**Background**
A farm contractor sprays small, wet or steep fields where a tractor can't go. It wants its own fleet of battery-powered spray quadcopters, each flown by a crew of one from a pickup. It does its own repairs, often at the edge of the field.

**Goals**
- Carry and spray 16 L (16 kg) per flight.
- Stay up for 7 minutes on one charge, starting full.
- Spray at any rate from 4 to 7 L/min.
- Lift at least 1.6 times the full weight, for control in gusts.
- One person exchanges tank and battery without tools within a minute. A tank that is taken off must not leak, and must stand full on ground sloping 5 degrees. Its filling opening is at least 80 mm clear.
- Give the pilot a forward view, also at dusk, and hold height over uneven ground.
- Let the crew change a blade, motor or complete arm with hand tools.

**Constraints**
- In flight: at most 2.1 x 2.1 m over everything, and 40 kg with a full tank.
- In the pickup: at most 1.3 x 0.9 m of floor. One person makes it ready within 5 minutes, with hand tools.
- Stand with a full tank on a 15 degree slope.
- Withstand landings at three times the full weight, even on one side first. A full tank set down by hand sees the same factor.
- Tank and battery stay in place when a gust or rebound lifts them with their own weight.
- Rain, dust, pesticides and fertiliser, rinsing with a hose, 0 to 40 °C.
- 200 machines a year. Building one, with one battery, should cost no more than 5,000 EUR.

---

**What sixteen litres ask of the rotors**
My mass budget is 17 kg with the battery, so 33 kg with a full tank. I size the lift for 35 kg: 35 x 9.81 / 4 = 86 N a rotor. A 30 x 12 inch propeller should give that at 3,100 rpm for 3.4 N m. At a limit of 4,300 rpm it gives 86 x (4,300/3,100)² = 165 N, for 6.5 N m. A direct-drive 8120 outrunner is rated at 3.5 N m with a 9 N m peak. It covers the peak. At the 35.5 kg that the pieces add up to, a full hover takes 3.45 N m, nearly all of its continuous rating. On an estimated torque that isn't enough to go by: a bench run at 40 °C must show that the motor bears it, or a larger one is needed.

The hover draws about 5.3 kW. A 51.8 V, 18 Ah pack holds 932 Wh, and 80 % of that lasts 8.4 minutes.

**Propellers between two limits**
Hover power rises as the diameter falls. With 24 inch propellers it would be about 5.3 x 30/24 = 6.6 kW, or 6.8 minutes, which misses the target. At the other end, 36 inch propellers must stand 76 mm farther out to clear the nose as well, which fills the 2.1 m limit. At the same full lift the rear arm joint would then see over 100 N m, more than it is sure to hold. I keep 30 inches with the rotors 1,078 mm apart.

**A frame round the tank**
The tank could lie wholly on top of a closed frame. I let a sump of about 7 L hang through the frame instead; on top, that volume would raise the tank by some 65 mm.

The price is a large hole in both frame plates, which leaves strips about 33 mm wide beside it. The plates are 2 mm thick and 50 mm apart. Two milled rails a side, 8 mm deep with 1.5 mm webs, carry the shear past the hole.

Carbon laminate would make the plates about two fifths lighter. The 40 kg limit doesn't need that and the cost aim speaks against it, so they are laser-cut 6061.

**Two ways to lock an arm**
The arms are carbon tubes, 40 mm outside with a 1.5 mm wall. In front, full lift makes 165 N x 0.505 m = 83 N m. The arm turns on an upright 8 mm pivot between the plates, and a ball lock pin 62 mm away holds it open.

Behind, a hinge at the frame would fold the tube into the sump. The rear hinge therefore stands 120 mm out on a stub, where no plates can hold a lock pin. An M48 x 1.5 collar, tightened with 60 N m at every unfolding, draws its faces together with an estimated 10 kN. The faces touch only on a pad above and a pad below, and should stay shut to 133 N m. Full lift makes 165 x 0.615 = 101 N m, less about 7 for the arm's own weight. A greased thread can fall a quarter short of its pull, and the faces then part at 100 N m. Tightened to only 7.5 kN, they would part at 75 N m with such a thread, below the 94 of full lift. The collar's note in the model still gives that pull, at 45 N m, and must be changed.

At the stub's root the moment is 165 x 0.735 = 121 N m. Over plates with 52 mm between their middles, that is 2.3 kN a face, which two 4 mm dowels carry with 146 MPa on the plate's holes, against about 240 MPa yield.

**Drives that can be changed in the field**
Each milled pod clamps its tube and is the heat sink of the speed controller inside it. The motor mates with the controller through a three-pin plug as it is set down, so changing it needs no soldering.

The blades fold on 8 mm sleeves. At full speed one pulls about 0.076 kg x (450 rad/s)² x 0.16 m = 2.5 kN. I don't trust that to a hole in damp nylon, so each glass-filled blade is moulded round a 7075 tang with a bronze bush.

**A tank that leaves without dripping**
The tank slides in from above onto rubber pads, and an index plunger holds it. A spring closes its outlet; a pin in the aircraft's socket opens it. The poppet's flutes give 85 mm², so 8 L/min flows at 1.6 m/s. Two welded runners let the tank stand on the ground clear of its outlet.

At 200 a year, rotational moulding suits an HDPE tank of this size; blow moulding would need a dearer tool.

**Liquid and current**
Two diaphragm pumps of 4 L/min each feed one side. Eight tips pass 0.4 to 1 L/min each. Hoses of 10, 8 and 6 mm lead from the socket through a flow meter and the pumps, then inside the arms.

The battery leads are 4 AWG, about 21 mm²; 103 A in a full hover is 5 A/mm². A board in a closed box shares the current among the arms; its six copper layers aren't in the model yet. In each tube the leads and hose lie in two loose turns, which give slack for folding. At the controller each lead ends in a small round plug, so it can be threaded through hinge and tube.

A camera with lamps looks forward from a housing under the nose, and a terrain radar hangs beneath it.

**Landing gear**
Each side has one bent 20 x 1.5 mm tube, passing through sockets up into the upper plate. If one side takes three times the weight, each upright gets 515 N, about 82 mm off its axis. That gives some 145 MPa at the drilled section, against about 240 MPa yield.

**How the rest is made**
- Hinge parts, mounts and pods are milled or turned from 6061, with inner corners a cutter can reach.
- Brackets are 5052 sheet, which takes a bend of one thickness.
- The canopy is vacuum-formed ASA, with draft and an even wall.
- The boxes for board and terminals are sintered PA12 and need no tool.
- Blades, pod covers and camera housing are injection-moulded. The blades, 800 of each hand a year, and the 800 covers repay a tool sooner than the 200 housings.

**Assembly and service**
The lower plate is fitted first with arm roots, rails, carriers, pumps and power board. The upper plate, carrying the electronics, closes the frame; then come legs, arms, canopy and propellers. With the tank out, the board is reached through a window in the upper plate. To take off a complete arm, the crew opens its drive, unplugs the leads there and draws them back with the hose. Then it unlocks the arm and removes its pivot or hinge pin.

**Against the brief**
- Payload: 16 L by design; the filled volume is to be measured.
- Time in the air: 8.4 minutes calculated, to be flown.
- Spray rate: 3.2 to 8 L/min by the ratings of tips and pumps, to be tested.
- Lift: 1.9 times the full weight calculated, to be tested.
- Exchange within a minute, and leaks: to be tested. Standing on 5 degrees: estimated to hold to 9, to be tested.
- Filling opening: met, 94 mm against at least 80.
- Forward view and height holding: to be tested.
- Field repair: blades, motors and arms come off without soldering or drilling; access with hand tools is to be tried.
- Flying size: met, 1.84 x 1.84 m of 2.1 x 2.1.
- Takeoff mass: met, about 35.5 kg of 40 by adding up the pieces, to be weighed. That is 2.5 kg over my budget.
- Pickup floor: met, about 1.16 x 0.77 m of 1.3 x 0.9 with the arms folded, the front propellers turned fore and aft and the rear blades folded forward. The 5 minutes are to be timed.
- Slope of 15 degrees: the skids reach at least 175 mm from the middle. With the centre of gravity at most about 400 mm up, that gives 23 degrees, to be tested.
- Hard landing: the legs hold by calculation; the whole machine and a full tank on its runners are to be drop-tested.
- Tank and battery held against their own weight: to be tested.
- Weather, chemicals and rinsing: to be tested.
- Cost: not costed, so the 5,000 EUR aren't shown; all pieces and the assembly must be priced before release. Aluminium plates, the rotationally moulded tank, the formed canopy and the sintered boxes serve it.

Some weak spots stay open. The motors hover full at 3.45 of 3.5 N m. With a thread that falls a quarter short, the rear joint has only 6 % in hand, and its collar needs a torque-measuring hook spanner and a hex key. Before any machine is released to fly, collar and stub must be proved at 10 kN and the faces shown to stay shut under full lift with such a thread. Full throttle draws about 270 A through a battery connector rated for 200 A, with a 400 A peak; its maker must say for how long, and the controllers must keep to that. Nothing latches the folded arms, so they must be strapped for the road, and the straps aren't in the model yet. The legs have no dampers; if the drop test goes badly, they must get some.

design.py (build123d, millimetres) builds the pieces and their assembly, and ends with product, the parts list, where each made piece names the folder of its shop programs. Its other words: bodies: what moves as one, the first standing still; joins: how the copies of a body hold; joints: a tree, each at 0 in the pose drawn; after: joints that move first; holds_by: the pair that keeps a setting, or hand, or load; stops: copies that meet at the end of a range; followers: pushed along until they touch; springs: their two ends; cables: drawn only; order: each copy with the way it comes from, and how far; show: about six seconds of the product at work; comes_out: pulls right out; carries: the load of its use; yearly: how many are made in a year; spec: the ratings, loads, sizes and flows of such a product; aside: pushed off its place meanwhile; drives: what moves each axis; tools: tool points with their payload; balances: it walks, flies, swims or balances. Part 1 of 4:

FILE: design.py
"""Agricultural spray quadcopter, 16 L: four folding arms, a plug-in tank and battery, two pumps and eight nozzles."""

from functools import cache
from math import atan2, cos, degrees, dist, hypot, pi, radians, sin, tan

from build123d import *


SIDES = (-1, 1)
CLEAR = {3: 3.4, 4: 4.5, 6: 6.6}  # clearance holes
LEAD_IN = 0.4

# Layout. The nose points to -y; each front arm stands square to the rear arm of its side.
ROTOR_SPACING = 1078
ARM_Z = 358
FRONT_SWEEP, REAR_SWEEP = -34, 56
FRONT_REACH, REAR_REACH, STUB_L = 505, 615, 120  # hinge face to rotor axis; the rear hinge stands out on a stub
FRONT_FOLD, REAR_FOLD = 105, 45  # all four fold aft, the rear ones first, which keeps the weight over the skids
ROTOR_ANGLES = (-56, 61, 45, -35)
ROTOR_HANDS = (1, -1, -1, 1)  # 1 turns counterclockwise, seen from above

SHEET = 2
PLATE_EDGE = 0.3  # the outline and openings of both plates are broken so far on each face
FRAME_GAP = 50
LOWER_TOP, UPPER_UNDER = ARM_Z - FRAME_GAP / 2, ARM_Z + FRAME_GAP / 2
BELLY, DECK = LOWER_TOP - SHEET, UPPER_UNDER + SHEET
PLATE_PLAN = [(58, -392, 15), (102, -366, 15), (139, -318, 12), (150, -250, 40), (150, 186, 8), (108, 192, 8), (108, 258, 8)]
SERVICE_WINDOW = (130, 104)
LOWER_WINDOWS = [(0, -165, 72, 62), (0, -88, 96, 40), (48, -252, 50, 50), (84, -192, 30, 36)]  # x, y, width, length
UPPER_WINDOWS = [(35, -72, 46, 44), (0, -268, 40, 64), (112, -320, 18, 22), (0, -374, 60, 18), (76, -335, 22, 22), (0, 134, 150, 17)]
WINDOW_CORNER = 8
SPACER_D, SPACER_THREAD = 8, 13
SPACER_SPOTS = [(40, -372), (100, 247)]
# Two rails a side carry tank and battery past the sump to the rear arm's root
RAIL_T, RAIL_WEB, RAIL_CHORD, RAIL_CORNER = 8, 1.5, 2, 6.2
SIDE_RAIL, SIDE_RAIL_POSTS = (135, 57), (-62, 0, 62)
CORNER_RAIL, CORNER_RAIL_POSTS = (21, 29), (-24, 24)  # along the stub, and inboard of it
PANEL_L, PANEL_WINDOW, TAB_L, TAB_PITCH, TAB_PLAY = 92, (32, 32, 42), 14, 56, 0.3
PANEL_SPOTS = [(143, -160, 90), (47, 251, 0)]  # x, y, angle
PIN_WINDOW_D = 15
GROMMET, LEAD_GROMMET = (25, 19, 28), (16, 11, 19)  # groove, bore, flange
METER_GROMMET, PUMP_GROMMET, CAMERA_GROMMET, DECK_GROMMET = (48, -48), (0, -236), (0, -310), (42, -268)
BATTERY_GROMMETS = [(-57, 134), (-35, 134)]
# A wall parts the battery leads from the tank's well, and its saddles hold them; distances are from the sump's outline
GUARD_GAP, GUARD_T, GUARD_END, GUARD_PLAY, GUARD_PEG = 2.5, 1.5, -78, 0.2, 4
SADDLE_T, SADDLE_REACH, SADDLE_PITCH, LEAD_OFFSET, LEAD_LEVELS = 4, 13.3, 44, 10.5, (364, 376)
PAD, PAD_SPOTS = (16, 24, 5), [(95, -190), (130, 27)]
LATCH_BAR, LATCH_D, LATCH_PIN, LATCH_TRAVEL, LATCH_THREAD = 16, 10, 5, 8, 17  # long-stroke index plunger M10 x 1
TANK_LATCH_PLAY, BATTERY_LATCH_PLAY = 2, 0.5  # under each pin
TANK_LATCH, BATTERY_LATCH = (126, 26, 311), (94, 199.5, ARM_Z)  # the tank's knob lies below the folded arm
LATCH_FOOT, LATCH_FOOT_PITCH, LATCH_BLEND = (36, 8), 27, 4.2

# Front hinge, x along the arm from the mating face. The pivot takes one pair of ears and the lock pin the other
PIN_D, PIN_X, PIN_Y, EAR_R, PIVOT_WASHER = 8, 8.5, 31, 8.5, 1.6
EAR_GAP = (-18, 13)
ROOT_WALL, ROOT_FLANGE, ROOT_BORE = 6, 6, 30
ROOT_PLAN = [(0, 48), (-7, 48, 3), (-35, 17, 5)]
ROOT_HOLES = [(x, s * y) for x, y in ((-13, 27), (-28, 12)) for s in SIDES]
ROOT_WINDOW = (-17, 18)  # x, diameter
DOWEL_D, DOWEL_L, DOWEL_SLIP, ROOT_DOWELS = 4, 8, 4.05, [(-20.5, s * 19.5) for s in SIDES]  # take an arm's moment into the plates, 2.3 kN a face
BUSH_D, BUSH_L, BUSH_FLANGE_D, BUSH_FLANGE = 10, 7.5, 15, 1
TONGUE_R, TONGUE = 8.2, (EAR_GAP[0] + BUSH_FLANGE + 0.1, EAR_GAP[1] - BUSH_FLANGE - 0.1)
KNUCKLE_L, KNUCKLE_HALF, KNUCKLE_H, KNUCKLE_BORE = 25, 21.5, 41, 33
HEEL_Y = PIN_Y + (PIN_X + (KNUCKLE_L - PIN_X) * cos(radians(FRONT_FOLD))) / sin(radians(FRONT_FOLD))  # meets the root's face when folded
SPIGOT_D, SPIGOT_L, RIVET_HOLE, TUBE_RIVETS = 36.8, 45, 4.1, (38, 42)  # from the front and the rear hinge
LOCK_TIP, LOCK_SHOULDER, LOCK_HANDLE, LOCK_DRAW = 8, (12, 2.5), (22, 15), 52  # ball lock pin 8 x 50; drawn so far it frees the knuckle
LOCK_BALL, LOCK_OVER, BALL_TRAVEL, LOCK_COLLAR = 3, 9.5, 0.8, (10, 8, 11)  # the handle is moulded round the collar
TUBE_D, TUBE_BORE, TUBE_SEAT = 40, 37, 40.1
HOSE_EXIT, HOSE_SLOT = -135, (36, 9)
SLACK_R, SLACK_ENDS = 12, (95, 205)  # leads and hose lie in two loose turns, this far from hinge and rotor

# Rear hinge, z along the arm from the mating face and y toward the pivot. A threaded collar draws the faces together
STUB_D, STUB_BORE, STUB_SEAT, STUB_HEAD, STUB_PITCH, STUB_RELIEF = 48, 44, 47, 14, 1.5, (45.6, -10, -12.5)  # M48 x 1.5
STUB_WAIST, WAIST_RAMP = (47, -22, -124), 2  # diameter and ends
FACE_RELIEF = (28, 0.5)  # width, depth: the stub bears on one pad above and one below, far from the axis
FORK_PIN, FORK_PIN_SIZE, FORK_GAP, FORK_DEPTH, FORK_PLAY, FORK_BORE = (16, -6), (5, 26), 16.2, 12, 0.2, 19
FORK_EASE, FORK_FUNNEL, DRILL_POINT = 1, 25, 118  # no square edge where the leads bend
FLANGE_D, FLANGE_T, FLANGE_BEVEL, LUG_R = 45, 8, REAR_FOLD + 2, 5.5
STOP_ALONG = 146
COLLAR_D, COLLAR_Z, COLLAR_BORES, COLLAR_RELIEF, COLLAR_TURNS = 53, (-20, 11), (45.2, 40.4), 2.5, 17
COLLAR_THREAD, BAND_TOP, BAND_BORE, SLIT = -9, -10.5, 48.2, 2  # a cross slit parts the pinch band from the nut over half the way round
COLLAR_LUG, LUG_SEATS, COLLAR_SCREW = (18, 34), (14, 25.9), (-29.5, (COLLAR_Z[0] + BAND_TOP) / 2)  # width and reach; the seat's shoulder keeps the lock nut from turning
HOOK_NOTCH = (6, 2, 7)  # width, depth, length: for a hook spanner DIN 1810 A 52-55
MOUNT_X, MOUNT_HALF, MOUNT_WAIST, MOUNT_CORNER = (-45, -8), 33.5, 26, 6.2  # x along the arm from the stub's root
MOUNT_ROW, MOUNT_MIDDLE = 28.5, sum(MOUNT_X) / 2
MOUNT_HOLES, MOUNT_DOWELS = [(x, s * MOUNT_ROW) for x in (-14, -39) for s in SIDES], [(MOUNT_MIDDLE, s * MOUNT_ROW) for s in SIDES]

# Motor pod, about the rotor axis at the height of the tube
POD_R, POD_BOTTOM, POD_TOP, POD_WALL, POD_ROOF = 45, -13, 10, 1.5, 2.5
CLAMP_D, CLAMP_FLATS, CLAMP_LAND, CLAMP_END, CLAMP_ROOT, TUBE_END, CLAMP_SLIT = 44, 48, (6, 29), -102, -47, -50, 31
POD_BOLTS, POD_BOLT_SLIP, SIGHT_HOLES, SIGHT_HOLE_D = (-94, -82), 3.05, (-88, -68), 5
KEEL, KEEL_ROOT, PINCH_SCREWS = (14, -28), -37, [(x, -24.2) for x in (-96, -80)]
POD_PASSAGE, LEAD_BUSH = (-2, 18), (15, 21, 10)  # height, diameter; bore, flange and length of its bush
LOBE_CIRCLE, LOBE_R, LOBE_THREAD, POD_CORNER = 38, 3.5, 8, 4.2
MOTOR_HOLES = [(a * 18, b * 18) for a in SIDES for b in SIDES]
PHASE_SLOT, PHASE_PLAY, PHASE_PLUG_H = (24, 22, 8), 0.5, 3  # y, length, width: the motor's plug reaches through the roof into the controller
PHASE_PIN, PHASE_PINS, PHASE_SOCKET_H = (4, 10), [(x, PHASE_SLOT[0]) for x in (-7, 0, 7)], 12
ESC_D, ESC_FLAT, ESC_H, ESC_SINK, ESC_HOLES = 64, -26, 16, 6.9, [(-16, 0), (22, 0)]
# Each lead ends in a round plug of its own, which passes every hole of the arm; the plus pin is the larger and fits only its own socket
SUPPLY_SOCKET, PLUG_PIN_L = (25, 13, 8), 7  # width, height, depth
MINUS_PLUG, PLUS_PLUG, SIGNAL_PLUG = (5.5, 8, 11), (6, 8, 11), (3.5, 5, 6)  # pin; diameter and length of the sleeve
SUPPLY_PORTS, SIGNAL_PORTS = [(s * 4.5, 0) for s in SIDES], [(0, -5.5), (9.5, -5.5)]  # y, z: minus and plus; signal and lamp
COVER_WALL, COVER_BOSS = 2.5, (20, 17, -28)  # radius at the lid, at the tip, height of the tip
LAMP_HOLE, LAMP_HOLE_D, LAMP_X, LAMP_HALF, LAMP_Z = (-38, SIGNAL_PORTS[1][0]), 5.2, (-70, -48), 20, (-33, -19)
JOINT_D, JOINT_L, STEM_D, STEM_L, STEM_THREAD, STEM_HOLLOW = 22, 50, 15, 39, 13, (11, 22)
STEM_TOP = COVER_BOSS[2] - JOINT_L
UNION_AT, UNION_SLOPE, UNION_L = (-52, 0, -52), 35, 34

# Twin nozzle, z from the foot of the stem
NOZZLE_TOP, NOZZLE_SCREW, VALVE_Z, NOZZLE_INLET = 13, (13, 8), -16, (19, -6)
ADAPTER_Z, FORK_Z, FORK_ANGLE, FORK_TURN, NOZZLE_CAP = (-45, -67), -64, 45, 18, (27, 45)

# Outrunner 8120, z from its foot
BELL_R, BELL_LIP, BELL_RIM, BELL_TOP, MOTOR_SHAFT = 44, 46, 32, 35, 12
STATOR_R, STATOR_Z, MOTOR_BEARINGS = 40.5, (8, 28), (3, 20)
HUB_HOLES = [(a * 11, b * 11) for a in SIDES for b in SIDES]

# Folding propeller 30 x 12, z from the hub's seat
PROP_D, BLADE_PIVOT, BLADE_FOLD = 762, 37, 90
HUB_T, HUB_R, HUB_END_R, HUB_WEB, HUB_SINK, HUB_BOSS = 7, 21, 11, 3, 8, (18, 3)
SLEEVE_D, SLEEVE_BORE, SLEEVE_L, SLEEVE_PILOT = 8, 5.2, 16, 2
BAR_T, BAR_WAIST, WASHER_D, WASHER_T, TOP_WASHER_T = 3, 14, 18, 1, 0.5
BLADE_SEAT = HUB_T + HUB_BOSS[1]
BAR_Z = BLADE_SEAT - SLEEVE_PILOT + SLEEVE_L - BAR_T
POST_X, POST_D, POST_THREAD = 19.5, 6, 8
BLADE_ROOT_T, BLADE_HEEL_R, BLADE_ROOT_L, BLADE_SHOULDER, SHOULDER_T, BLADE_BUSH = 8, 14, 20, 20, 4, 10
# A blade pulls 1.3 kN in a hover and 2.5 kN at full throttle. The tang in its root breaks at 20 kN
TANG_T, TANG_R, TANG_TIP, TANG_KEY_D = 2.5, 12.5, (29, 6), 4
TANG_EYE, TANG_FILLET = 14, 1  # the eye is as long as the bush: 39 MPa at its edge in a hover, 72 at full throttle
TANG_KEYS, TANG_RESTS = [(10, -6), (10, 6), (17, -7.5), (17, 0), (17, 7.5), (23.5, 0)], (2.5, [(12.5, 0)])
WAVE_H = BAR_Z - BLADE_SEAT - WASHER_T - BLADE_ROOT_T - TOP_WASHER_T  # the wave spring as fitted
BLADE_TIP = PROP_D / 2 - BLADE_PIVOT
BLADE_ROWS = [  # span from the pivot, leading edge, trailing edge, twist, thickness, rise
    (19, 13.8, -13.8, 0, 7.7, 0), (32, 16, -23, 5, 4.6, 0), (46, 17.5, -35, 13, 4.3, 0.3), (62, 19, -44, 18, 4.3, 0.7), (82, 20, -48, 19.5, 4.3, 1),
    (104, 20, -47, 18.5, 4.3, 1.3), (126, 19.5, -44, 16.5, 4.2, 1.6), (148, 19, -41, 14.7, 4, 2), (170, 18, -38, 13.2, 3.8, 2.5),
    (192, 17, -35, 12, 3.6, 3), (214, 16, -32, 11, 3.3, 3.5), (236, 15, -29, 10.1, 3, 4), (258, 14, -26, 9.3, 2.8, 4.6),
    (280, 13, -23, 8.7, 2.5, 5.2), (302, 12, -20, 8.1, 2.3, 5.8), (324, 10.5, -16, 7.7, 2, 6.4), (BLADE_TIP, 8, -10, 7.3, 1.7, 7)]
BLADE_EDGE, BLADE_CAMBER = 1, 0.05  # blunt edges

# Landing gear: one bent tube a side. Its ends pass through the sockets and on into the upper plate, which takes their moment
LEG_D, LEG_WALL, LEG_BEND = 20, 1.5, 40
SOCKET_D, SOCKET_L, SOCKET_FLANGE, SOCKET_PITCH, SOCKET_EAR, SOCKET_BORE, SOCKET_BOLT = 26, 35, 4, 38, 6, 20.2, 25
LEG_HOLE, LEG_PLUG = 20.4, (3, 11)
FRONT_LEG, REAR_LEG = (117, -185), (127, 150)
LEG_PATH = [(*FRONT_LEG, DECK), (*FRONT_LEG, 172), (199, -226, LEG_D / 2), (180, 226, LEG_D / 2), (188, 304, 68), (*REAR_LEG, 262), (*REAR_LEG, DECK)]

# Canopy
CANOPY_WALL, CANOPY_BACK, CANOPY_HALF, CANOPY_TAPER, CANOPY_HEM = 1.6, -235, 158, 7, DECK + 1
NOSE_Y, NOSE_R, CHIN_Y, CHIN_Z, CHIN_RISE = -470, 180, -385, 315, 14
CANOPY_ROWS = [  # y, crown, depth of the middle panel, spine's edge, spine's foot, shoulder, top of the side
    (-195, 523, 0.3, (80, 521), (100, 483), (153, 479), 444),
    (-235, 522, 0.3, (80, 520), (99, 484), (150, 479), 445),
    (-275, 515, 0.6, (80, 513), (98, 480), (146, 473), 441),
    (-315, 501, 1.5, (79, 498), (97, 470), (141, 461), 432),
    (-355, 480, 2, (79, 476), (96, 454), (135, 442), 416),
    (-395, 452, 2, (78, 446), (95, 431), (129, 415), 393),
    (-435, 417, 1.2, (77, 409), (94, 399), (122, 381), 362),
    (-475, 375, 0.3, (76, 365), (93, 358), (115, 339), 323)]
CANOPY_PANEL, CANOPY_CORNERS = (32, 38), (0, 0, 0, 9, -14, 12, 20, 10)  # hollow corners are negative
MOUTH, MOUTH_DEPTH = [(-80, 383, 4), (-46, 343, 5), (46, 343, 5), (80, 383, 4), (0, 372, 90)], 22
EYE, EYE_DEPTH, EYE_TURN = [(-10, 383, 4), (-33, 344, 4), (28, 338, 6), (43, 352, 6), (38, 385, 4)], 11, 32
SCOOP_DRAFT, SCOOP_EDGE = 17, 3
BRACKET_Y, BRACKET_L, BRACKET_PITCH, BRACKET_HOLES = -280, 64, 48, (-15, 14)
BRACKET_PATH = [(-24, SHEET / 2), (-SHEET / 2, SHEET / 2), (-SHEET / 2, 22)]
CLINCH_SHANK = 5.4

# Camera housing, terrain radar and aerials
HOUSING_PLAN = [(52, -385, 6), (86, -362, 8), (86, -280, 10)]  # at the height of the lenses
HOUSING_BOTTOM, HOUSING_CORNER, HOUSING_EDGE, HOUSING_WALL, HOUSING_DRAFT = 246, 14, 3, 1.6, 1.5
HOUSING_EARS, HOUSING_EAR = [(96, -345), (96, -305)], (6, 3)
LENS_Z, LAMP_PITCH, HEADLAMP_D, LENS_D = 260, 70, 20, 13
CAMERA_SIZE, CAMERA_HOLES = (100, 24, 24), [(s * 45, -371) for s in SIDES]
RADAR_SIZE, RADAR_Y, RADAR_HOLES, RADAR_LEAD = (80, 60, 17), -344, [(s * 28, -332) for s in SIDES], (0, -324)
RADAR_LEAD_D, COAX_HOLE = 8, (-325, 322, 6)  # y, z, diameter
ROD_AERIAL, STUB_AERIAL, WHISKER = (108, -325), (-135, -298), (-33, 288)
ROD_AERIAL_L, STUB_SLANT, WHISKER_TIP = 184, 42, (-64, -35)

# Tank
TANK_WALL, TANK_EDGE, TANK_BLEND, TANK_FLOOR, TANK_FRONT = 3, 14, 4, DECK + PAD[2], -231
BEAD_X, BEAD_Y, BEAD_R, BEAD_DEPTH = 48, (-190, -62), 24, 5  # stiffen the floor
HUMP_FRONT = [(142, TANK_FLOOR), (142, 471, 42)]
HUMP_PLAN = [(150, TANK_FRONT), (150, 106), (112, 144)]
BELT_FRONT = [(158, TANK_FLOOR), (158, 424), (130, 456)]
BELT_PLAN = [(140, TANK_FRONT + 3), (165, TANK_FRONT + 33), (165, 65), (135, 102)]
SPINE_FRONT, SPINE_SIDE = [(102, 430), (72, 530)], [(TANK_FRONT + 2, 435), (50, 435), (50, 488), (TANK_FRONT + 2, 518)]
SUMP_HALF, SUMP_Y, SUMP_Z, SUMP_CORNER, SUMP_PLAY = 115, (-25, 112), 148, 25, 1.5
SUMP_RELIEF = (150, 4)  # the opening stands off where the full sump bulges
SUMP_FRONT = [(SUMP_HALF - 12, SUMP_Z), (SUMP_HALF + 1, SUMP_Z + 12), (SUMP_HALF + 1, 440)]
SUMP_PLAN = [(SUMP_HALF - SUMP_CORNER, SUMP_Y[0]), (SUMP_HALF, SUMP_Y[0] + SUMP_CORNER), (SUMP_HALF, SUMP_Y[1] - SUMP_CORNER), (SUMP_HALF - SUMP_CORNER, SUMP_Y[1])]
# Off the aircraft the tank stands on two runners and leans back, which brings its weight over them; full or empty it stands on 9 degrees of slope
RUNNER_TOE, RUNNER_HEEL, RUNNER_T, RUNNER_H, RUNNER_RAKE, RUNNER_RAIL, TANK_LEAN = (34, -26), (82, 96), 8, 52, 15, 7, 5
HANDLE_PATH, HANDLE_SECTION, HANDLE_BEND = [(-170, 478), (-108, 543), (6, 543), (46, 520)], (30, 26, 9), 30
NECK_AT, NECK_TILT, NECK_R, NECK_FOOT, FILLER_D = (0, 80, 531), 30, 60, (82, -98), 100
CATCH, CATCH_DEPTH, CATCH_CORNER = (32, 14, 4), 8, 1.5  # recess for the latch pin
RING_THREAD, RING_PITCH, RING_RELIEF, RING_H, RING_BORES = 116, 3, (112, 5), 21.4, (94, 106, 108)  # its top is a sealing land 2.5 wide
CAP_D, CAP_Z, CAP_TOP, CAP_THREAD_L, GASKET = 124, (1, 27), 3, 15, (117.2, 102, 4)
WING_X, WING, WING_EDGE, WING_BLANK = 35, (32, 8, 11), 1, 104  # length, width, height
VENT_STEM, VENT_HOLES = 4, (5, 2)

# Self-closing outlet of the tank and its socket, z from the sump's floor
OUTLET_Y, OUTLET_D, BOSS_FLANGE, BOSS_TOP, SEAL_SEAT = 66, 38, (62, 4), 9, (35.4, 1.6)
SKIRT_BORE, SKIRT_END, SKIRT_LEAD_IN = 54, -39, 2  # guards the nose, and finds the socket's cone from 13 off
VALVE_THREAD, VALVE_PITCH, VALVE_FLANGE, VALVE_NOSE, VALVE_GROOVE = 30, 2, (42, 5), (23.8, -28), (20.6, -22.7, -25.4)  # the nose seals 3 before the poppet opens
VALVE_SEAT, VALVE_BORES, VALVE_STEP, VALVE_RELIEF, SPANNER_HOLES = 2, (24, 14, 16), -9, (27.2, -1), (3, 3, 17)  # diameter, depth, radius
POPPET_D, POPPET_HEAD, POPPET_L, POPPET_LIFT, POPPET_WASHER = 13.8, (18, 3), 25.5, 6, 1.5
FLUTE_D, FLUTE_TOP, FLUTES = 8, -2, [(a * 5, b * 5) for a in SIDES for b in SIDES]  # 85 mm2 in all, however low the tank sits
SPRING_D, SPRING_WIRE, SPRING_FREE = 14, 0.9, 36
STRAINER_TOP, STRAINER_BORE, STRAINER_PITCH, STRAINER_RELIEF = 32, 21, 1, 4.5  # M24 x 1
COUPLING_D, COUPLING_Z, COUPLING_BORE, COUPLING_CHAMBER, COUPLING_PORT_Z = 40, (-63, -12), (24, -31), (16, -55), -51
COUPLING_CONE, COUPLING_FLAT = (32, SKIRT_BORE - 1, -26, -29), 17  # its tip and its rim, and the rim's levels
COUPLING_HOLES, COUPLING_THREAD, COUPLING_PORT, COUPLING_LEAD_IN, PUSH_PIN = [(s * 14, 0) for s in SIDES], 12, (8, 10.2), 3, (4, 45)
G14, G14_PITCH = 13.16, 1.337  # G1/4, ISO 228

# Bent carriers under the frame: the middle line of the sheet
UNDER, CRADLE_T = BELLY - SHEET / 2, 2.5
CRADLE_TOP, CRADLE_FLOOR = BELLY - CRADLE_T / 2, SUMP_Z + COUPLING_Z[0] - CRADLE_T / 2
CRADLE_PATH = [(-66, CRADLE_TOP), (-43, CRADLE_TOP), (-43, SUMP_Z - 31), (37, CRADLE_FLOOR), (123, CRADLE_FLOOR), (123, CRADLE_TOP), (146, CRADLE_TOP)]
CRADLE_W, CRADLE_HOLES = 48, [(s * 17, y) for y in (-56, 136) for s in SIDES]
CRADLE_WINDOW, CRADLE_WINDOWS = 24, [(1, 163, 72), (1, 276, 80), (2, 100, 68), (4, 207, 220)]  # width; leg, height and length of each
BATTERY, BATTERY_CORNER, BATTERY_KEY, BATTERY_Z, BATTERY_PLAY = (168, 93, 250), 8, 18, 185, 0.5  # its rear corners are cut off, so that it enters the deck one way only
BATTERY_RAMP, TRAY_FLOOR, TRAY_PADS = (9, 20, 16), BATTERY_Z - PAD[2], [(a * 70, b * 26) for a in SIDES for b in SIDES]  # depth, height and width of the ramp
GUIDE_D, GUIDE_L, GUIDE_TIP, GUIDE_PLAY, GUIDES = 12, 34, (3, 12), 0.3, [(s * 50, 16) for s in SIDES]
BATTERY_Y = BATTERY_LATCH[1]
TRAY_HALF, TRAY_LIP, TRAY_W, TRAY_WINDOW = 86.5, 107, 80, (46, 198, 8)
TRAY_PATH = [(-TRAY_LIP, UNDER), (-TRAY_HALF, UNDER), (-TRAY_HALF, TRAY_FLOOR - SHEET / 2), (TRAY_HALF, TRAY_FLOOR - SHEET / 2), (TRAY_HALF, UNDER), (TRAY_LIP, UNDER)]
TRAY_HOLES = [(a * 98, b * 30.5) for a in SIDES for b in SIDES]
POWER_NOSE, POWER_BODY, POWER_HOLES = (46, 20, 8), (72, 26, 12), [(s * 30, 0) for s in SIDES]
POWER_PINS, POWER_PIN = [(s * 12, 0) for s in SIDES], (10, -17, 21)  # plus, minus; diameter and ends, from the tray's floor
POWER_COLLAR = (14, -5, -2)  # a hexagon that keeps each contact in its housing, and from turning
MAIN_LEAD, ARM_LEAD, SMALL_LEAD = 10, 5, 2.5  # 4, 10 and 18 AWG, over the silicone
LUG_PALM, LUG_L, LUG_BARREL = (14, 2.5), 28, 14
BUFFER = 15
PUMP_Y, PUMP_Z, PUMP_FOOT, PUMP_JOINT, PUMP_PORT_X, PUMP_HEAD = -115, 256, 34, 98, 112, 56
PUMP_HOLES, HEAD_HOLES, HEAD_END = [(x, s * 14) for x in (28, 62) for s in SIDES], [(a * 21, b * 21) for a in SIDES for b in SIDES], 128
HAT_TOP, HAT_FLOOR = BELLY - BUFFER - SHEET / 2, PUMP_Z + PUMP_FOOT + SHEET / 2
HAT_PATH, HAT_W, HAT_WINDOW, HAT_NOTCH = [(-52, HAT_TOP), (-31, HAT_TOP), (-31, HAT_FLOOR), (31, HAT_FLOOR), (31, HAT_TOP), (52, HAT_TOP)], 140, 36, (96, 39, 6)
BUFFER_SPOTS = [(a * 60, b * 43) for a in SIDES for b in SIDES]
INLET_ELBOW, OUTLET_ELBOW = (10, 18, 16.5, 27, 3), (8, 15, 15.5, 23.5, 2.5)  # tube, body, height of its axis, reach, collar
OUTLET_LEAN = 25
METER_Z, METER_HOLES, METER_PORTS = 222, [(s * 18, 222) for s in SIDES], (188, 26)
METER_Y = PUMP_Y + PUMP_HEAD / 2 + INLET_ELBOW[2]
METER_BACK = CRADLE_PATH[1][0] - CRADLE_T / 2 - METER_Y
TEE_AT, TEE_D, TEE_Z, TEE_ARM, TEE_DROP = (96, PUMP_Y - PUMP_HEAD / 2 - OUTLET_ELBOW[2]), 14, 18, 22, 20

# Electronics
BOARD, BOARD_CORNER, BOARD_HOLE, BOARD_Y, BOARD_T, STANDOFF = (100, 90), 4, 3.2, -165, 3, (4.2, 8)
BOARD_Z = BELLY + STANDOFF[1]
BOARD_HOLES = [(a * 44, b * 39) for a in SIDES for b in SIDES]
ARM_SOCKETS = [(a * 34, b * 19) for b in SIDES for a in SIDES]
SMALL_SOCKETS = [(-22, -37), (22, -37), (0, -37)]  # pumps, power module
BATTERY_PADS, TERMINAL = [(s * 12, 12) for s in SIDES], (16, 3, 12, 17.5)  # plus, minus; foot, its height, post, whole height
TERMINAL_HOLE, TERMINAL_PINS = 1.5, [(2.54 * (a - 2.5), 2.54 * (b - 2.5)) for a in range(6) for b in range(6)]
XT90, XT30 = (21, 10, 28, 11), (10, 5, 15, 5)  # mated pair: length, width, height, pitch
XT90_HOLE, XT30_HOLE, PAIR_PITCH = 5.5, 1.8, 8
LEAD_Z = BOARD_Z + BOARD_T + TERMINAL[3] + MAIN_LEAD / 2  # all leads leave the board's box at this height
BOX_PLAY, BOX_WALL, BOX_FLOOR, BOX_BOSS, BOX_EAR = 1.5, 1.6, 1.2, 8, (8, 10)
BOX_EARS, INSERT = [(a * 58.5, b * 37) for a in SIDES for b in SIDES], (4, 4)
SEAL, SEAL_GROOVE, SEAL_SQUEEZE = (20, 7), 1.5, 0.3  # side and thickness of a cable insert
LID_T, LID_FOAM, LID_FOAM_FITTED, LID_LIP = 1.5, 2, 1.4, 1.2
BOX_TOP = LEAD_Z + SEAL[0] / 2
LID_Z = BOX_TOP + LID_FOAM_FITTED
# A second box shuts in the lugs under the battery's socket; y and z are from the middle of the tray's floor
TERMINAL_ROOF, TERMINAL_FRONT, TERMINAL_LEAD_Z = 2, -LUG_L - 1 - SEAL[1] / 2, POWER_PIN[1] - MAIN_LEAD / 2  # the middle of its front wall
SOCKET_SEAT, TERMINAL_RIM = -SHEET - TERMINAL_ROOF, TERMINAL_LEAD_Z - SEAL[0] / 2
TERMINAL_LID_Z, TERMINAL_LID_T, TERMINAL_EARS = TERMINAL_RIM - LID_FOAM_FITTED, 2.5, [(s * 28, y) for y in (-39, 22) for s in SIDES]
LUG_FORK, DIVIDER = (3, -27, -15), (2, -28, 10)  # thickness, and from y to y
CONTROLLER, CONTROLLER_AT, FOAM_T = (72, 48, 20), (0, -335), 3
POWER_MODULE, POWER_AT, RADIO, RADIO_AT, MODULE_PITCH = (32, 50, 14), (-76, -335), (44, 56, 22), (76, -335), 36
GNSS, GNSS_AT, GNSS_HOLES, BRIDGE_HOLES, BRIDGE_W = (60, 14), (0, -350), [(s * 18, 0) for s in SIDES], [(s * 45, 0) for s in SIDES], 14  # far from the water and the heavy leads


def mirrored(half):
    """A whole outline from the corners of its right half."""
    return [*half, *[(-p[0], *p[1:]) for p in reversed(half) if p[0]]]


def both_sides(spots):
    return [(s * x, *rest) for x, *rest in spots for s in SIDES]


def polar(radius, angle, about=(0, 0)):
    return about[0] + radius * cos(radians(angle)), about[1] + radius * sin(radians(angle))


def facing(point, way):
    """The place at a point whose z axis looks this way."""
    return Plane(point, z_dir=way).location


def spot(place, x=0, y=0, z=0):
    return (place * Pos(x, y, z)).position


def aim(place, x=0, y=0, z=0):
    return spot(place, x, y, z) - place.position


def canopy_side(y):
    return CANOPY_HALF + (y - CANOPY_BACK) * tan(radians(CANOPY_TAPER))


# The arms in turn: front left, front right, rear left, rear right.
ARMS = range(4)
ARM_NAMES = ["front left", "front right", "rear left", "rear right"]
ARM_SIDES = [-1, 1, -1, 1]
HEADINGS = [180 - FRONT_SWEEP, FRONT_SWEEP, 180 - REAR_SWEEP, REAR_SWEEP]
PODS = [Location((ARM_SIDES[k] * ROTOR_SPACING / 2, SIDES[k // 2] * ROTOR_SPACING / 2, ARM_Z), (0, 0, HEADINGS[k])) for k in ARMS]
REACHES, FOLDS = [FRONT_REACH] * 2 + [REAR_REACH] * 2, [FRONT_FOLD] * 2 + [REAR_FOLD] * 2
HINGES = [PODS[k] * Pos(-REACHES[k], 0, 0) for k in ARMS]
ROOTS = [HINGES[k] * Pos(-STUB_L * (k > 1), 0, 0) for k in ARMS]
PIVOTS = [spot(HINGES[k], x, ARM_SIDES[k] * y) for k, (y, x) in enumerate([(PIN_Y, PIN_X)] * 2 + [FORK_PIN] * 2)]
LOCKS = [spot(HINGES[k], PIN_X, -ARM_SIDES[k] * PIN_Y) for k in (0, 1)]
FOLD_STOP = spot(Location(PIVOTS[3], (0, 0, REAR_SWEEP + REAR_FOLD)), STOP_ALONG, (TUBE_D + SPACER_D) / 2 - FORK_PIN[0])  # a spacer stops each rear tube
ROOT_SPOTS = [tuple(spot(ROOTS[k], *hole))[:2] for k in ARMS for hole in (ROOT_HOLES, MOUNT_HOLES)[k // 2]]
DOWEL_SPOTS = [tuple(spot(ROOTS[k], *hole))[:2] for k in ARMS for hole in (ROOT_DOWELS, MOUNT_DOWELS)[k // 2]]
LEG_SPOTS = both_sides([FRONT_LEG, REAR_LEG])
LEG_SPACERS = [(x, y + s * SOCKET_PITCH / 2) for x, y in LEG_SPOTS for s in SIDES]
PLAIN_SPACERS = both_sides([(FOLD_STOP.X, FOLD_STOP.Y), *SPACER_SPOTS])
SIDE_RAILS = [Location((s * SIDE_RAIL[0], SIDE_RAIL[1], ARM_Z), (0, 0, s * 90)) for s in SIDES]
CORNER_RAILS = [root * Location((CORNER_RAIL[0], s * CORNER_RAIL[1], 0), (0, 0, 90 - 90 * s)) for root, s in zip(ROOTS[2:], SIDES)]
RAIL_SPOTS = [tuple(spot(place, x))[:2] for places, posts in ((SIDE_RAILS, SIDE_RAIL_POSTS), (CORNER_RAILS, CORNER_RAIL_POSTS)) for place in places for x in posts]
FRAME_SPOTS = ROOT_SPOTS + PLAIN_SPACERS + RAIL_SPOTS + [BATTERY_LATCH[:2]]
LATCH_FEET = [(TANK_LATCH[0], TANK_LATCH[1] + s * LATCH_FOOT_PITCH / 2) for s in SIDES]
MASTS = [(GNSS_AT[0] + x, GNSS_AT[1] + y) for x, y in BRIDGE_HOLES]
PANELS = [Location((x, y, 0), (0, 0, angle)) for x, y, angle in both_sides(PANEL_SPOTS)]
BRACKETS = [Location((s * (canopy_side(BRACKET_Y) - CANOPY_WALL / cos(radians(CANOPY_TAPER))), BRACKET_Y, DECK), (0, 0, 90 - s * (90 + CANOPY_TAPER))) for s in SIDES]
BRACKET_FEET = [tuple(spot(place, BRACKET_HOLES[0], s * BRACKET_PITCH / 2))[:2] for place in BRACKETS for s in SIDES]
CANOPY_SCREWS = [facing(spot(place, CANOPY_WALL, s * BRACKET_PITCH / 2, BRACKET_HOLES[1]), aim(place, 1)) for place in BRACKETS for s in SIDES]
MODULE_SPOTS = [(x, y + s * MODULE_PITCH / 2) for x, y in (POWER_AT, RADIO_AT) for s in SIDES]
LOWER_GROMMETS, UPPER_GROMMETS = [METER_GROMMET, PUMP_GROMMET, CAMERA_GROMMET], both_sides([DECK_GROMMET])
TRAY_SPOTS = [(x, BATTERY_Y + y) for x, y in TRAY_HOLES]
BUFFERS = [(x, PUMP_Y + y) for x, y in BUFFER_SPOTS]
STANDOFFS = [(x, BOARD_Y + y) for x, y in BOARD_HOLES]
BOX_X, BOX_Y = (size / 2 + BOX_PLAY + BOX_WALL / 2 for size in BOARD)  # the middle of its walls
ARM_SEALS = [Location((BOX_X if x > 0 else -BOX_X, y, LEAD_Z), (0, 0, 90)) for x, y in ARM_SOCKETS]
MAIN_SEALS, SMALL_SEALS = [Pos(x, BOX_Y, LEAD_Z) for x, _ in BATTERY_PADS], [Pos(x, -BOX_Y, LEAD_Z) for x, _ in SMALL_SOCKETS]
TERMINAL_SEALS = [Location((x, TERMINAL_FRONT, TERMINAL_LEAD_Z), (180, 0, 0)) for x, _ in POWER_PINS]
SADDLES = [*[Location((SUMP_CORNER / 2 - SUMP_HALF, y - s * SUMP_CORNER / 2, 0), (0, 0, 180 - 45 * s)) for y, s in zip(SUMP_Y, SIDES)],
           *[Location((-SUMP_HALF, (sum(SUMP_Y) + s * SADDLE_PITCH) / 2, 0), (0, 0, 180)) for s in SIDES]]  # on the sump's two left corners, then on its side; x points outward
GUARD_PEGS = [tuple(spot(place, LEAD_OFFSET))[:2] for place in SADDLES[:2]]
COVER_HOLES = [polar(LOBE_CIRCLE, angle) for angle in (0, 120, 240)]
NECK = Location(NECK_AT, (-NECK_TILT, 0, 0))
POPPET_Z = VALVE_SEAT + POPPET_LIFT + POPPET_WASHER  # under its head, held open by the socket's pin
PUSH_PIN_Z = POPPET_Z - POPPET_L - PUSH_PIN[1]
SPRING_Z = (POPPET_Z + POPPET_HEAD[1], STRAINER_TOP - 1.5)


# Features that many pieces share

def outline(points, plane=Plane.XY):
    """A face through corners (u, v) or (u, v, corner radius)."""
    with BuildSketch() as sketch:
        Polygon(*[p[:2] for p in points], align=None)
        for p in points:
            if len(p) > 2 and p[2]:
                fillet(sketch.vertices().sort_by_distance((p[0], p[1], 0))[0], p[2])
    face = sketch.face()
    return plane * (face if face.normal_at().Z > 0 else -face)


def shrunk(points, by):
    """The corners of an outline whose sides have moved inward."""
    turn = 1 if sum(a[0] * b[1] - a[1] * b[0] for a, b in zip(points, points[1:] + points[:1])) > 0 else -1
    corners = []
    for a, p, b in zip(points[-1:] + points, points, points[1:] + points[:1]):
        m, n = (Vector(u[1] - v[1], v[0] - u[0]).normalized() * turn for u, v in ((a, p), (p, b)))
        shift = (m + n) * (by / (1 + m.dot(n)))
        corners.append((p[0] + shift.X, p[1] + shift.Y, *[r - by if m.cross(n).Z * turn > 0 else r + by for r in p[2:]]))
    return corners


def turned(profile, mode=Mode.ADD):
    """Revolves corners (diameter, z) about z."""
    revolve(outline([(p[0] / 2, *p[1:]) for p in profile], Plane.XZ), axis=Axis.Z, mode=mode)


def rods(d, start, end, spots=((0, 0),), plane=Plane.XY, mode=Mode.ADD):
    """Cylinders square to a plane."""
    with Locations(*[plane.location * Pos(u, v, (start + end) / 2) for u, v in spots]):
        Cylinder(d / 2, abs(end - start), mode=mode)


def bores(d, start, end, spots=((0, 0),), plane=Plane.XY):
    rods(d, start, end, spots, plane, Mode.SUBTRACT)


def cones(d, mouth, way, spots=((0, 0),), plane=Plane.XY):
    """Countersinks of 90 degrees; way is the sign of the face's normal."""
    with Locations(*[plane.location * facing((u, v, mouth), (0, 0, -way)) for u, v in spots]):
        Cone(d / 2, 0, d / 2, align=(Align.CENTER, Align.CENTER, Align.MIN), mode=Mode.SUBTRACT)


def block(xs, ys, zs, radius=0, mode=Mode.ADD):
    """A box between limits, with its upright edges rounded."""
    extrude(outline([(x, y, radius) for x, y in ((xs[0], ys[0]), (xs[1], ys[0]), (xs[1], ys[1]), (xs[0], ys[1]))], Plane.XY.offset(zs[0])), amount=zs[1] - zs[0], mode=mode)


def span(size, middle=0):
    return middle - size / 2, middle + size / 2


def creases(part, least):
    """The edges at which the surface turns by more than this angle."""
    normals = {e: [] for e in part.edges()}
    for face in part.faces():
        for e in face.edges():
            normals[e].append(face.normal_at(e @ 0.5))
    return [e for e, both in normals.items() if both[0].get_angle(both[-1]) > least]


def bent_strip(path, width, thick=SHEET):
    """Sheet bent along a middle line in x and z, to an inside radius of one thickness."""
    skins = []
    for side in SIDES:
        skin = []
        for i, p in enumerate(path):
            m, n = (Vector(a[1] - b[1], b[0] - a[0]).normalized() for a, b in (path[max(i - 1, 0):][:2], path[min(i, len(path) - 2):][:2]))
            shift, turn = (m + n) * (side * thick / 2 / (1 + m.dot(n))), m.cross(n).Z * side
            skin.append((p[0] + shift.X, p[1] + shift.Y, 0 if abs(turn) < 1e-6 else thick if turn > 0 else 2 * thick))
        skins.append(skin)
    extrude(outline(skins[0] + skins[1][::-1], Plane.XZ), amount=width / 2, both=True)


# Centre frame

def battery_plan(play=0):
    x, y = BATTERY[0] / 2, BATTERY[1] / 2
    return outline(shrunk(mirrored([(x, -y, BATTERY_CORNER), (x, y - BATTERY_KEY, BATTERY_CORNER), (x - BATTERY_KEY, y, BATTERY_CORNER)]), -play))


def sump_plan(play):
    return outline(shrunk([(*p, TANK_EDGE) for p in mirrored(SUMP_PLAN)], -play))


def plate_windows(windows):
    for x, y, width, length in windows:
        with Locations(*{(x, y), (-x, y)}):
            RectangleRounded(width, length, WINDOW_CORNER, mode=Mode.SUBTRACT)


@cache
def plate_sketch():
    """What both plates share: the openings for tank, battery and legs, the panels' slots, the frame screws and the dowels."""
    keyed = battery_plan(BATTERY_PLAY)
    with BuildSketch() as sketch:
        add(outline(mirrored(PLATE_PLAN)))
        add(sump_plan(SUMP_PLAY), mode=Mode.SUBTRACT)
        with Locations((0, sum(SUMP_Y) / 2)):
            RectangleRounded(SUMP_RELIEF[0], SUMP_Y[1] - SUMP_Y[0] + 2 * SUMP_RELIEF[1], 2, mode=Mode.SUBTRACT)
        with Locations(*LEG_SPOTS):
            Circle(LEG_HOLE / 2, mode=Mode.SUBTRACT)
        with Locations((0, BATTERY_Y)):
            add(keyed, mode=Mode.SUBTRACT)
        with Locations(*[place * Pos(s * TAB_PITCH / 2, 0) for place in PANELS for s in SIDES]):
            Rectangle(TAB_L + TAB_PLAY, SHEET + TAB_PLAY, mode=Mode.SUBTRACT)
        with Locations(*FRAME_SPOTS, *LEG_SPACERS):
            Circle(CLEAR[4] / 2, mode=Mode.SUBTRACT)
        with Locations(*DOWEL_SPOTS):
            Circle(DOWEL_SLIP / 2, mode=Mode.SUBTRACT)
        with Locations(*[(p.X, p.Y) for p in LOCKS]):
            Circle(PIN_WINDOW_D / 2, mode=Mode.SUBTRACT)
        with Locations(*[(p.X + s * PIN_WINDOW_D / 2, p.Y) for p, s in zip(PIVOTS, SIDES)]):
            SlotCenterToCenter(PIN_WINDOW_D, PIN_WINDOW_D, mode=Mode.SUBTRACT)
    return sketch.sketch


def make_lower_plate():
    with BuildPart() as plate:
        with BuildSketch():
            add(plate_sketch())
            plate_windows(LOWER_WINDOWS)
            with Locations(*LOWER_GROMMETS):
                Circle(GROMMET[0] / 2, mode=Mode.SUBTRACT)
            with Locations(*BATTERY_GROMMETS):
                Circle(LEAD_GROMMET[0] / 2, mode=Mode.SUBTRACT)
            with Locations(*GUARD_PEGS):
                Circle((GUARD_PEG + TAB_PLAY) / 2, mode=Mode.SUBTRACT)
            with Locations(*both_sides([TEE_AT])):
                Circle(TEE_D / 2 + 0.2, mode=Mode.SUBTRACT)
            with Locations(*STANDOFFS):
                Circle(STANDOFF[0] / 2, mode=Mode.SUBTRACT)
            with Locations(*TRAY_SPOTS, *CRADLE_HOLES, *BUFFERS, *LATCH_FEET, *both_sides(HOUSING_EARS), ROD_AERIAL, STUB_AERIAL):
                Circle(CLEAR[4] / 2, mode=Mode.SUBTRACT)
        extrude(amount=SHEET)
    return plate.part


def make_upper_plate():
    with BuildPart() as plate:
        with BuildSketch():
            add(plate_sketch())
            with Locations((0, BOARD_Y)):
                RectangleRounded(*SERVICE_WINDOW, WINDOW_CORNER, mode=Mode.SUBTRACT)
            plate_windows(UPPER_WINDOWS)
            with Locations(*UPPER_GROMMETS):
                Circle(GROMMET[0] / 2, mode=Mode.SUBTRACT)
            with Locations(*BRACKET_FEET, *MASTS):
                Circle(CLEAR[4] / 2, mode=Mode.SUBTRACT)
            with Locations(*MODULE_SPOTS):
                Circle(CLEAR[3] / 2, mode=Mode.SUBTRACT)
        extrude(amount=SHEET)
    return plate.part


def make_side_panel():
    """Stands between the plates on four tabs and carries their shear."""
    with BuildPart() as panel:
        with BuildSketch():
            Rectangle(PANEL_L, FRAME_GAP)
            with GridLocations(TAB_PITCH, 0, 2, 1):
                RectangleRounded(TAB_L, FRAME_GAP + 2 * SHEET, 0.8)
            with GridLocations(PANEL_WINDOW[2], 0, 2, 1):
                RectangleRounded(*PANEL_WINDOW[:2], WINDOW_CORNER, mode=Mode.SUBTRACT)
        extrude(amount=SHEET)
    return panel.part


def rail(posts):
    """A shear web between the plates, with a tapped post at each screw; it is pocketed from the inside."""
    half = FRAME_GAP / 2
    with BuildPart() as part:
        block((posts[0] - RAIL_T / 2, posts[-1] + RAIL_T / 2), span(RAIL_T), span(FRAME_GAP))
        with BuildSketch(Plane.XZ.offset(-RAIL_T / 2)):
            for first, second in zip(posts, posts[1:]):
                with Locations(((first + second) / 2, 0)):
                    RectangleRounded(second - first - RAIL_T, FRAME_GAP - 2 * RAIL_CHORD, RAIL_CORNER)
        extrude(amount=RAIL_T - RAIL_WEB, mode=Mode.SUBTRACT)
        for s in SIDES:
            bores(4, s * half, s * (half - SPACER_THREAD), [(x, 0) for x in posts])
    return part.part


def make_side_rail():
    return rail(SIDE_RAIL_POSTS)


def make_corner_rail():
    return rail(CORNER_RAIL_POSTS)


def make_lead_guard():
    """Stands between the plates on two pegs, a little back from the well's edge; the battery leads are pressed into its saddles."""
    top = UPPER_UNDER - GUARD_PLAY
    with BuildPart() as guard:
        with BuildSketch(Plane.XY.offset(LOWER_TOP)):
            add(sump_plan(GUARD_GAP + GUARD_T))
            with Locations(*on(SADDLES, Pos(SADDLE_REACH / 2, 0))):
                Rectangle(SADDLE_REACH, SADDLE_T)
            add(sump_plan(GUARD_GAP), mode=Mode.SUBTRACT)
            split(bisect_by=Plane.YZ.offset(GUARD_END), keep=Keep.BOTTOM)
        extrude(amount=top - LOWER_TOP)
        for place in SADDLES:
            bores(MAIN_LEAD, *span(SADDLE_T), [(LEAD_OFFSET, z) for z in LEAD_LEVELS], Plane(place * Plane.XZ.location))
        rods(GUARD_PEG, BELLY, LOWER_TOP + SHEET, GUARD_PEGS)
        chamfer(guard.edges().group_by(Axis.Z)[0], LEAD_IN)
    return guard.part


def make_spacer():
    with BuildPart() as spacer:
        rods(SPACER_D, 0, FRAME_GAP)
        chamfer(spacer.edges().filter_by(GeomType.CIRCLE), LEAD_IN)
        bores(4, 0, SPACER_THREAD)
        bores(4, FRAME_GAP - SPACER_THREAD, FRAME_GAP)
    return spacer.part


def make_latch_post():
    with BuildPart() as post:
        Box(LATCH_BAR, LATCH_BAR, FRAME_GAP)
        bores(LATCH_D, -LATCH_BAR, LATCH_BAR, plane=Plane.YZ)  # M10 x 1 for the index plunger
        for s in SIDES:
            bores(4, s * FRAME_GAP / 2, s * (FRAME_GAP / 2 - SPACER_THREAD))
    return post.part


def make_latch_block():
    """Hangs under the lower plate; z from the plunger's axis."""
    top, (width, foot), half = BELLY - TANK_LATCH[2], LATCH_FOOT, LATCH_BAR / 2
    with BuildPart() as part:
        extrude(outline(mirrored([(half, -half, 3), (half, top - foot, LATCH_BLEND), (width / 2, top - foot), (width / 2, top)]), Plane.YZ), amount=half, both=True)
        bores(LATCH_D, -half, half, plane=Plane.YZ)  # M10 x 1 for the index plunger
        bores(4, 0, top, [(0, s * LATCH_FOOT_PITCH / 2) for s in SIDES])
    return part.part


def make_tank_pad():
    with BuildPart() as pad:
        block(span(PAD[0]), span(PAD[1]), (0, PAD[2]), 3)
    return pad.part


def make_controller_pad():
    with BuildPart() as pad:
        block(span(CONTROLLER[0] - 4), span(CONTROLLER[1] - 4), (0, FOAM_T), 4)
    return pad.part


def make_receiver_bridge():
    """Spans the flight controller; its two screws set the compass to the nose."""
    with BuildPart() as bridge:
        with BuildSketch():
            SlotCenterToCenter(2 * BRIDGE_HOLES[1][0], BRIDGE_W)
        extrude(amount=SHEET)
        bores(CLEAR[4], 0, SHEET, BRIDGE_HOLES)
        bores(CLEAR[3], 0, SHEET, GNSS_HOLES)
    return bridge.part

def make_battery_tray():
    with BuildPart() as tray:
        bent_strip(TRAY_PATH, TRAY_W)
        extrude(outline([(y, z, TRAY_WINDOW[2]) for y, z in mirrored([(TRAY_WINDOW[0] / 2, TRAY_WINDOW[1]), (TRAY_WINDOW[0] / 2, DECK)])], Plane.YZ), amount=TRAY_LIP, both=True, mode=Mode.SUBTRACT)
        floor = (TRAY_FLOOR - SHEET, TRAY_FLOOR)
        block(span(POWER_NOSE[0] + 0.6), span(POWER_NOSE[1] + 0.6), floor, 3, Mode.SUBTRACT)
        bores(CLEAR[4], *floor, POWER_HOLES + GUIDES)
        bores(CLEAR[4], BELLY - SHEET, BELLY, TRAY_HOLES)
    return tray.part


def make_guide_pin():
    """Centres the battery's foot before the contacts meet, and takes its side loads."""
    with BuildPart() as pin:
        turned([(0, 0), (GUIDE_D, 0), (GUIDE_D, GUIDE_L - GUIDE_TIP[1]), (GUIDE_TIP[0], GUIDE_L), (0, GUIDE_L)])
        bores(4, 0, SPACER_THREAD)
    return pin.part


def make_cradle():
    """Passes under the sump, and carries the tank's socket and the flow meter; its x runs aft."""
    with BuildPart() as cradle:
        bent_strip(CRADLE_PATH, CRADLE_W, CRADLE_T)
        for leg, z, length in CRADLE_WINDOWS:
            first, last = (Vector(x, 0, height) for x, height in CRADLE_PATH[leg:leg + 2])
            run = last - first
            with BuildSketch(Plane(first + run * ((z - first.Z) / run.Z), x_dir=run, z_dir=run.cross(Vector(0, 1, 0)))):
                SlotOverall(length, CRADLE_WINDOW)
            extrude(amount=CRADLE_T, both=True, mode=Mode.SUBTRACT)
        bores(CLEAR[4], *span(CRADLE_T, CRADLE_PATH[1][0]), METER_HOLES, Plane.YZ)
        bores(CLEAR[4], *span(CRADLE_T, CRADLE_TOP), [(y, x) for x, y in CRADLE_HOLES])
        bores(CLEAR[4], *span(CRADLE_T, CRADLE_FLOOR), [(OUTLET_Y, x) for x, _ in COUPLING_HOLES])
    return cradle.part


def make_pump_bracket():
    """Hangs on four rubber buffers; its x runs aft."""
    with BuildPart() as bracket:
        bent_strip(HAT_PATH, HAT_W)
        bores(CLEAR[4], HAT_TOP - SHEET, HAT_TOP + SHEET, [(y, x) for x, y in BUFFER_SPOTS])
        bores(CLEAR[4], HAT_FLOOR - SHEET, HAT_FLOOR + SHEET, [(y, x) for x, y in both_sides(PUMP_HOLES)])
        bores(HAT_WINDOW, HAT_FLOOR - SHEET, HAT_FLOOR + SHEET)
        for s in SIDES:
            block(sorted((s * HAT_NOTCH[1], s * HAT_W)), span(HAT_NOTCH[0]), span(2 * SHEET, HAT_TOP), HAT_NOTCH[2], Mode.SUBTRACT)
    return bracket.part


def make_canopy_bracket():
    with BuildPart() as bracket:
        bent_strip(BRACKET_PATH, BRACKET_L)
        bores(CLINCH_SHANK, 0, SHEET, [(BRACKET_HOLES[0], s * BRACKET_PITCH / 2) for s in SIDES])
        bores(CLINCH_SHANK, -SHEET, 0, [(s * BRACKET_PITCH / 2, BRACKET_HOLES[1]) for s in SIDES], Plane.YZ)
    return bracket.part


# Landing gear

def make_leg_socket():
    with BuildPart() as socket:
        with BuildSketch():
            Circle(SOCKET_D / 2)
            SlotCenterToCenter(SOCKET_PITCH, 2 * SOCKET_EAR, rotation=90)
            add(outline(mirrored([polar(SOCKET_EAR, -22, (0, -SOCKET_PITCH / 2)), polar(SOCKET_D / 2, -22), polar(SOCKET_D / 2, 22), polar(SOCKET_EAR, 22, (0, SOCKET_PITCH / 2))])))
        extrude(amount=-SOCKET_FLANGE)
        rods(SOCKET_D, 0, -SOCKET_L)
        bores(SOCKET_BORE, 0, -SOCKET_L)
        cones(SOCKET_BORE + 2 * LEAD_IN, -SOCKET_L, -1)
        bores(CLEAR[4], 0, -SOCKET_FLANGE, [(0, s * SOCKET_PITCH / 2) for s in SIDES])
        bores(CLEAR[4], -SOCKET_D, SOCKET_D, [(0, -SOCKET_BOLT)], Plane.YZ)
    return socket.part


def make_right_leg():
    with BuildPart() as leg:
        with BuildLine():
            FilletPolyline(*LEG_PATH, radius=LEG_BEND)
        with BuildSketch(Plane(LEG_PATH[0])):
            Circle(LEG_D / 2)
            Circle(LEG_D / 2 - LEG_WALL, mode=Mode.SUBTRACT)
        sweep()
        for x, y in (FRONT_LEG, REAR_LEG):
            bores(CLEAR[4], x - LEG_D, x + LEG_D, [(y, BELLY - SOCKET_BOLT)], Plane.YZ)
    return leg.part


def make_left_leg():
    with BuildPart() as leg:
        add(mirror(make_right_leg(), Plane.YZ, mode=Mode.PRIVATE))
    return leg.part


# Folding arm

def make_arm_root():
    """A channel between the plates. Its ears are alike on both sides, so that it serves both front arms."""
    half, pins = FRAME_GAP / 2, [(PIN_X, s * PIN_Y) for s in SIDES]
    with BuildPart() as root:
        with BuildSketch():
            side = [pins[1], polar(EAR_R, 53, pins[1]), *ROOT_PLAN]
            add(outline([*side, *[(p[0], -p[1], *p[2:]) for p in reversed(side)]]))
            with Locations(*pins):
                Circle(EAR_R)
        extrude(amount=half, both=True)
        block((0, 20), span(2 * (PIN_Y - EAR_R)), span(FRAME_GAP), mode=Mode.SUBTRACT)
        block((0, 20), span(100), EAR_GAP, mode=Mode.SUBTRACT)
        block((-50, -ROOT_WALL), span(100), span(FRAME_GAP - 2 * ROOT_FLANGE), mode=Mode.SUBTRACT)
        bores(ROOT_BORE, -ROOT_WALL, 0, plane=Plane.YZ)
        cones(ROOT_BORE + 4 * LEAD_IN, 0, 1, plane=Plane.YZ)
        bores(ROOT_WINDOW[1], -half, half, [(ROOT_WINDOW[0], 0)])
        bores(4, -half, half, ROOT_HOLES)
        bores(DOWEL_D, -half, half, ROOT_DOWELS)
        bores(PIN_D, -half, half, pins)
        cones(PIN_D + 2 * LEAD_IN, -half, -1, pins)
    return root.part


def make_knuckle():
    """Bonded and riveted into the tube. Its flat back is the open stop, and the heel of a tongue the folded one."""
    pins, end = [(PIN_X, s * PIN_Y) for s in SIDES], KNUCKLE_L + SPIGOT_L
    with BuildPart() as knuckle:
        with BuildSketch(Plane.XY.offset(TONGUE[0])):
            side = [(KNUCKLE_L, HEEL_Y), polar(TONGUE_R, 76, pins[1]), polar(TONGUE_R, 178, pins[1]), (0, KNUCKLE_HALF)]
            add(outline([*side, *[(x, -y) for x, y in reversed(side)]]))
            with Locations(*pins):
                Circle(TONGUE_R)
        extrude(amount=TONGUE[1] - TONGUE[0])
        block((0, KNUCKLE_L), span(2 * KNUCKLE_HALF), span(KNUCKLE_H))
        rods(SPIGOT_D, KNUCKLE_L, end, plane=Plane.YZ)
        chamfer(knuckle.faces().sort_by(Axis.X)[-1].edges(), 2 * LEAD_IN)
        bores(KNUCKLE_BORE, 0, end, plane=Plane.YZ)
        cones(KNUCKLE_BORE + 4 * LEAD_IN, 0, -1, plane=Plane.YZ)
        bores(BUSH_D, *TONGUE, pins)
        for z, way in zip(TONGUE, SIDES):
            cones(BUSH_D + 2 * LEAD_IN, z, way, pins)
        bores(RIVET_HOLE, -TUBE_D, TUBE_D, [(TUBE_RIVETS[0], 0)], Plane.XZ)
    return knuckle.part


def mount_section():
    with BuildSketch() as section:
        half, flange = FRAME_GAP / 2, FRAME_GAP / 2 - ROOT_FLANGE
        add(outline(mirrored([(MOUNT_HALF, -half), (MOUNT_HALF, -flange), (MOUNT_WAIST, -flange, MOUNT_CORNER), (MOUNT_WAIST, flange, MOUNT_CORNER), (MOUNT_HALF, flange), (MOUNT_HALF, half)])))
    return section.face()


def make_stub_mount():
    """Stands between the plates; the stub is bonded and riveted into it."""
    back, front = MOUNT_X
    section = Plane.YZ.offset(back) * mount_section()
    with BuildPart() as mount:
        extrude(section, amount=front - back, dir=(1, 0, 0))
        bores(STUB_SEAT, back, front, plane=Plane.YZ)
        cones(STUB_SEAT + 2 * LEAD_IN, front, 1, plane=Plane.YZ)
        bores(4, *span(FRAME_GAP), MOUNT_HOLES)
        bores(DOWEL_D, *span(FRAME_GAP), MOUNT_DOWELS)
        bores(RIVET_HOLE, -MOUNT_WAIST, MOUNT_WAIST, [(MOUNT_MIDDLE, 0)], Plane.XZ)
    return mount.part


def stub_blank():
    (end, shoulder), seat, (relief, first, last) = [x - STUB_L for x in MOUNT_X], STUB_SEAT - 0.15, STUB_RELIEF
    waist, outer, inner = STUB_WAIST
    with BuildPart() as stub:
        turned([(STUB_BORE, end), (seat - 2 * LEAD_IN, end), (seat, end + LEAD_IN), (seat, shoulder), (STUB_D, shoulder),
                (STUB_D, inner), (waist, inner + WAIST_RAMP), (waist, outer - WAIST_RAMP), (STUB_D, outer), (STUB_D, last), (relief, last), (relief, first), (STUB_D, first),
                (STUB_D, -1), (STUB_D - 2, 0), (FORK_BORE, 0), (FORK_BORE, -STUB_HEAD), (STUB_BORE, -STUB_HEAD)])
    return stub.part


def make_arm_stub():
    """The fixed part of a rear arm. Its threaded head is forked for the knuckle's lug."""
    blank = stub_blank()
    with BuildPart() as stub:
        add(blank)
        block(span(FORK_GAP), (0, STUB_D), (-FORK_DEPTH, 0), mode=Mode.SUBTRACT)
        bores(FORK_PIN_SIZE[0], -STUB_D, STUB_D, [FORK_PIN], Plane.YZ)
        block(span(FACE_RELIEF[0]), span(2 * STUB_D), (-FACE_RELIEF[1], 0), mode=Mode.SUBTRACT)
        cones(FORK_BORE + 2 * FORK_EASE, -FACE_RELIEF[1], 1)
        bores(RIVET_HOLE, -STUB_D, STUB_D, [(0, MOUNT_MIDDLE - STUB_L)], Plane.XZ)
    return stub.part


def rear_knuckle_blank():
    tip, end, mouth = FORK_PIN[1] - LUG_R, FLANGE_T + SPIGOT_L, FORK_BORE + 2 * FORK_EASE
    with BuildPart() as knuckle:
        turned([(mouth, tip), (FLANGE_D, tip), (FLANGE_D, FLANGE_T), (SPIGOT_D, FLANGE_T), (SPIGOT_D, end - 2 * LEAD_IN), (SPIGOT_D - 4 * LEAD_IN, end), (KNUCKLE_BORE, end),
                (KNUCKLE_BORE, FLANGE_T), (FORK_FUNNEL, FLANGE_T), (FORK_BORE, FLANGE_T - (FORK_FUNNEL - FORK_BORE) / 2 / tan(radians(DRILL_POINT / 2))), (FORK_BORE, FORK_EASE), (mouth, 0)])
    return knuckle.part
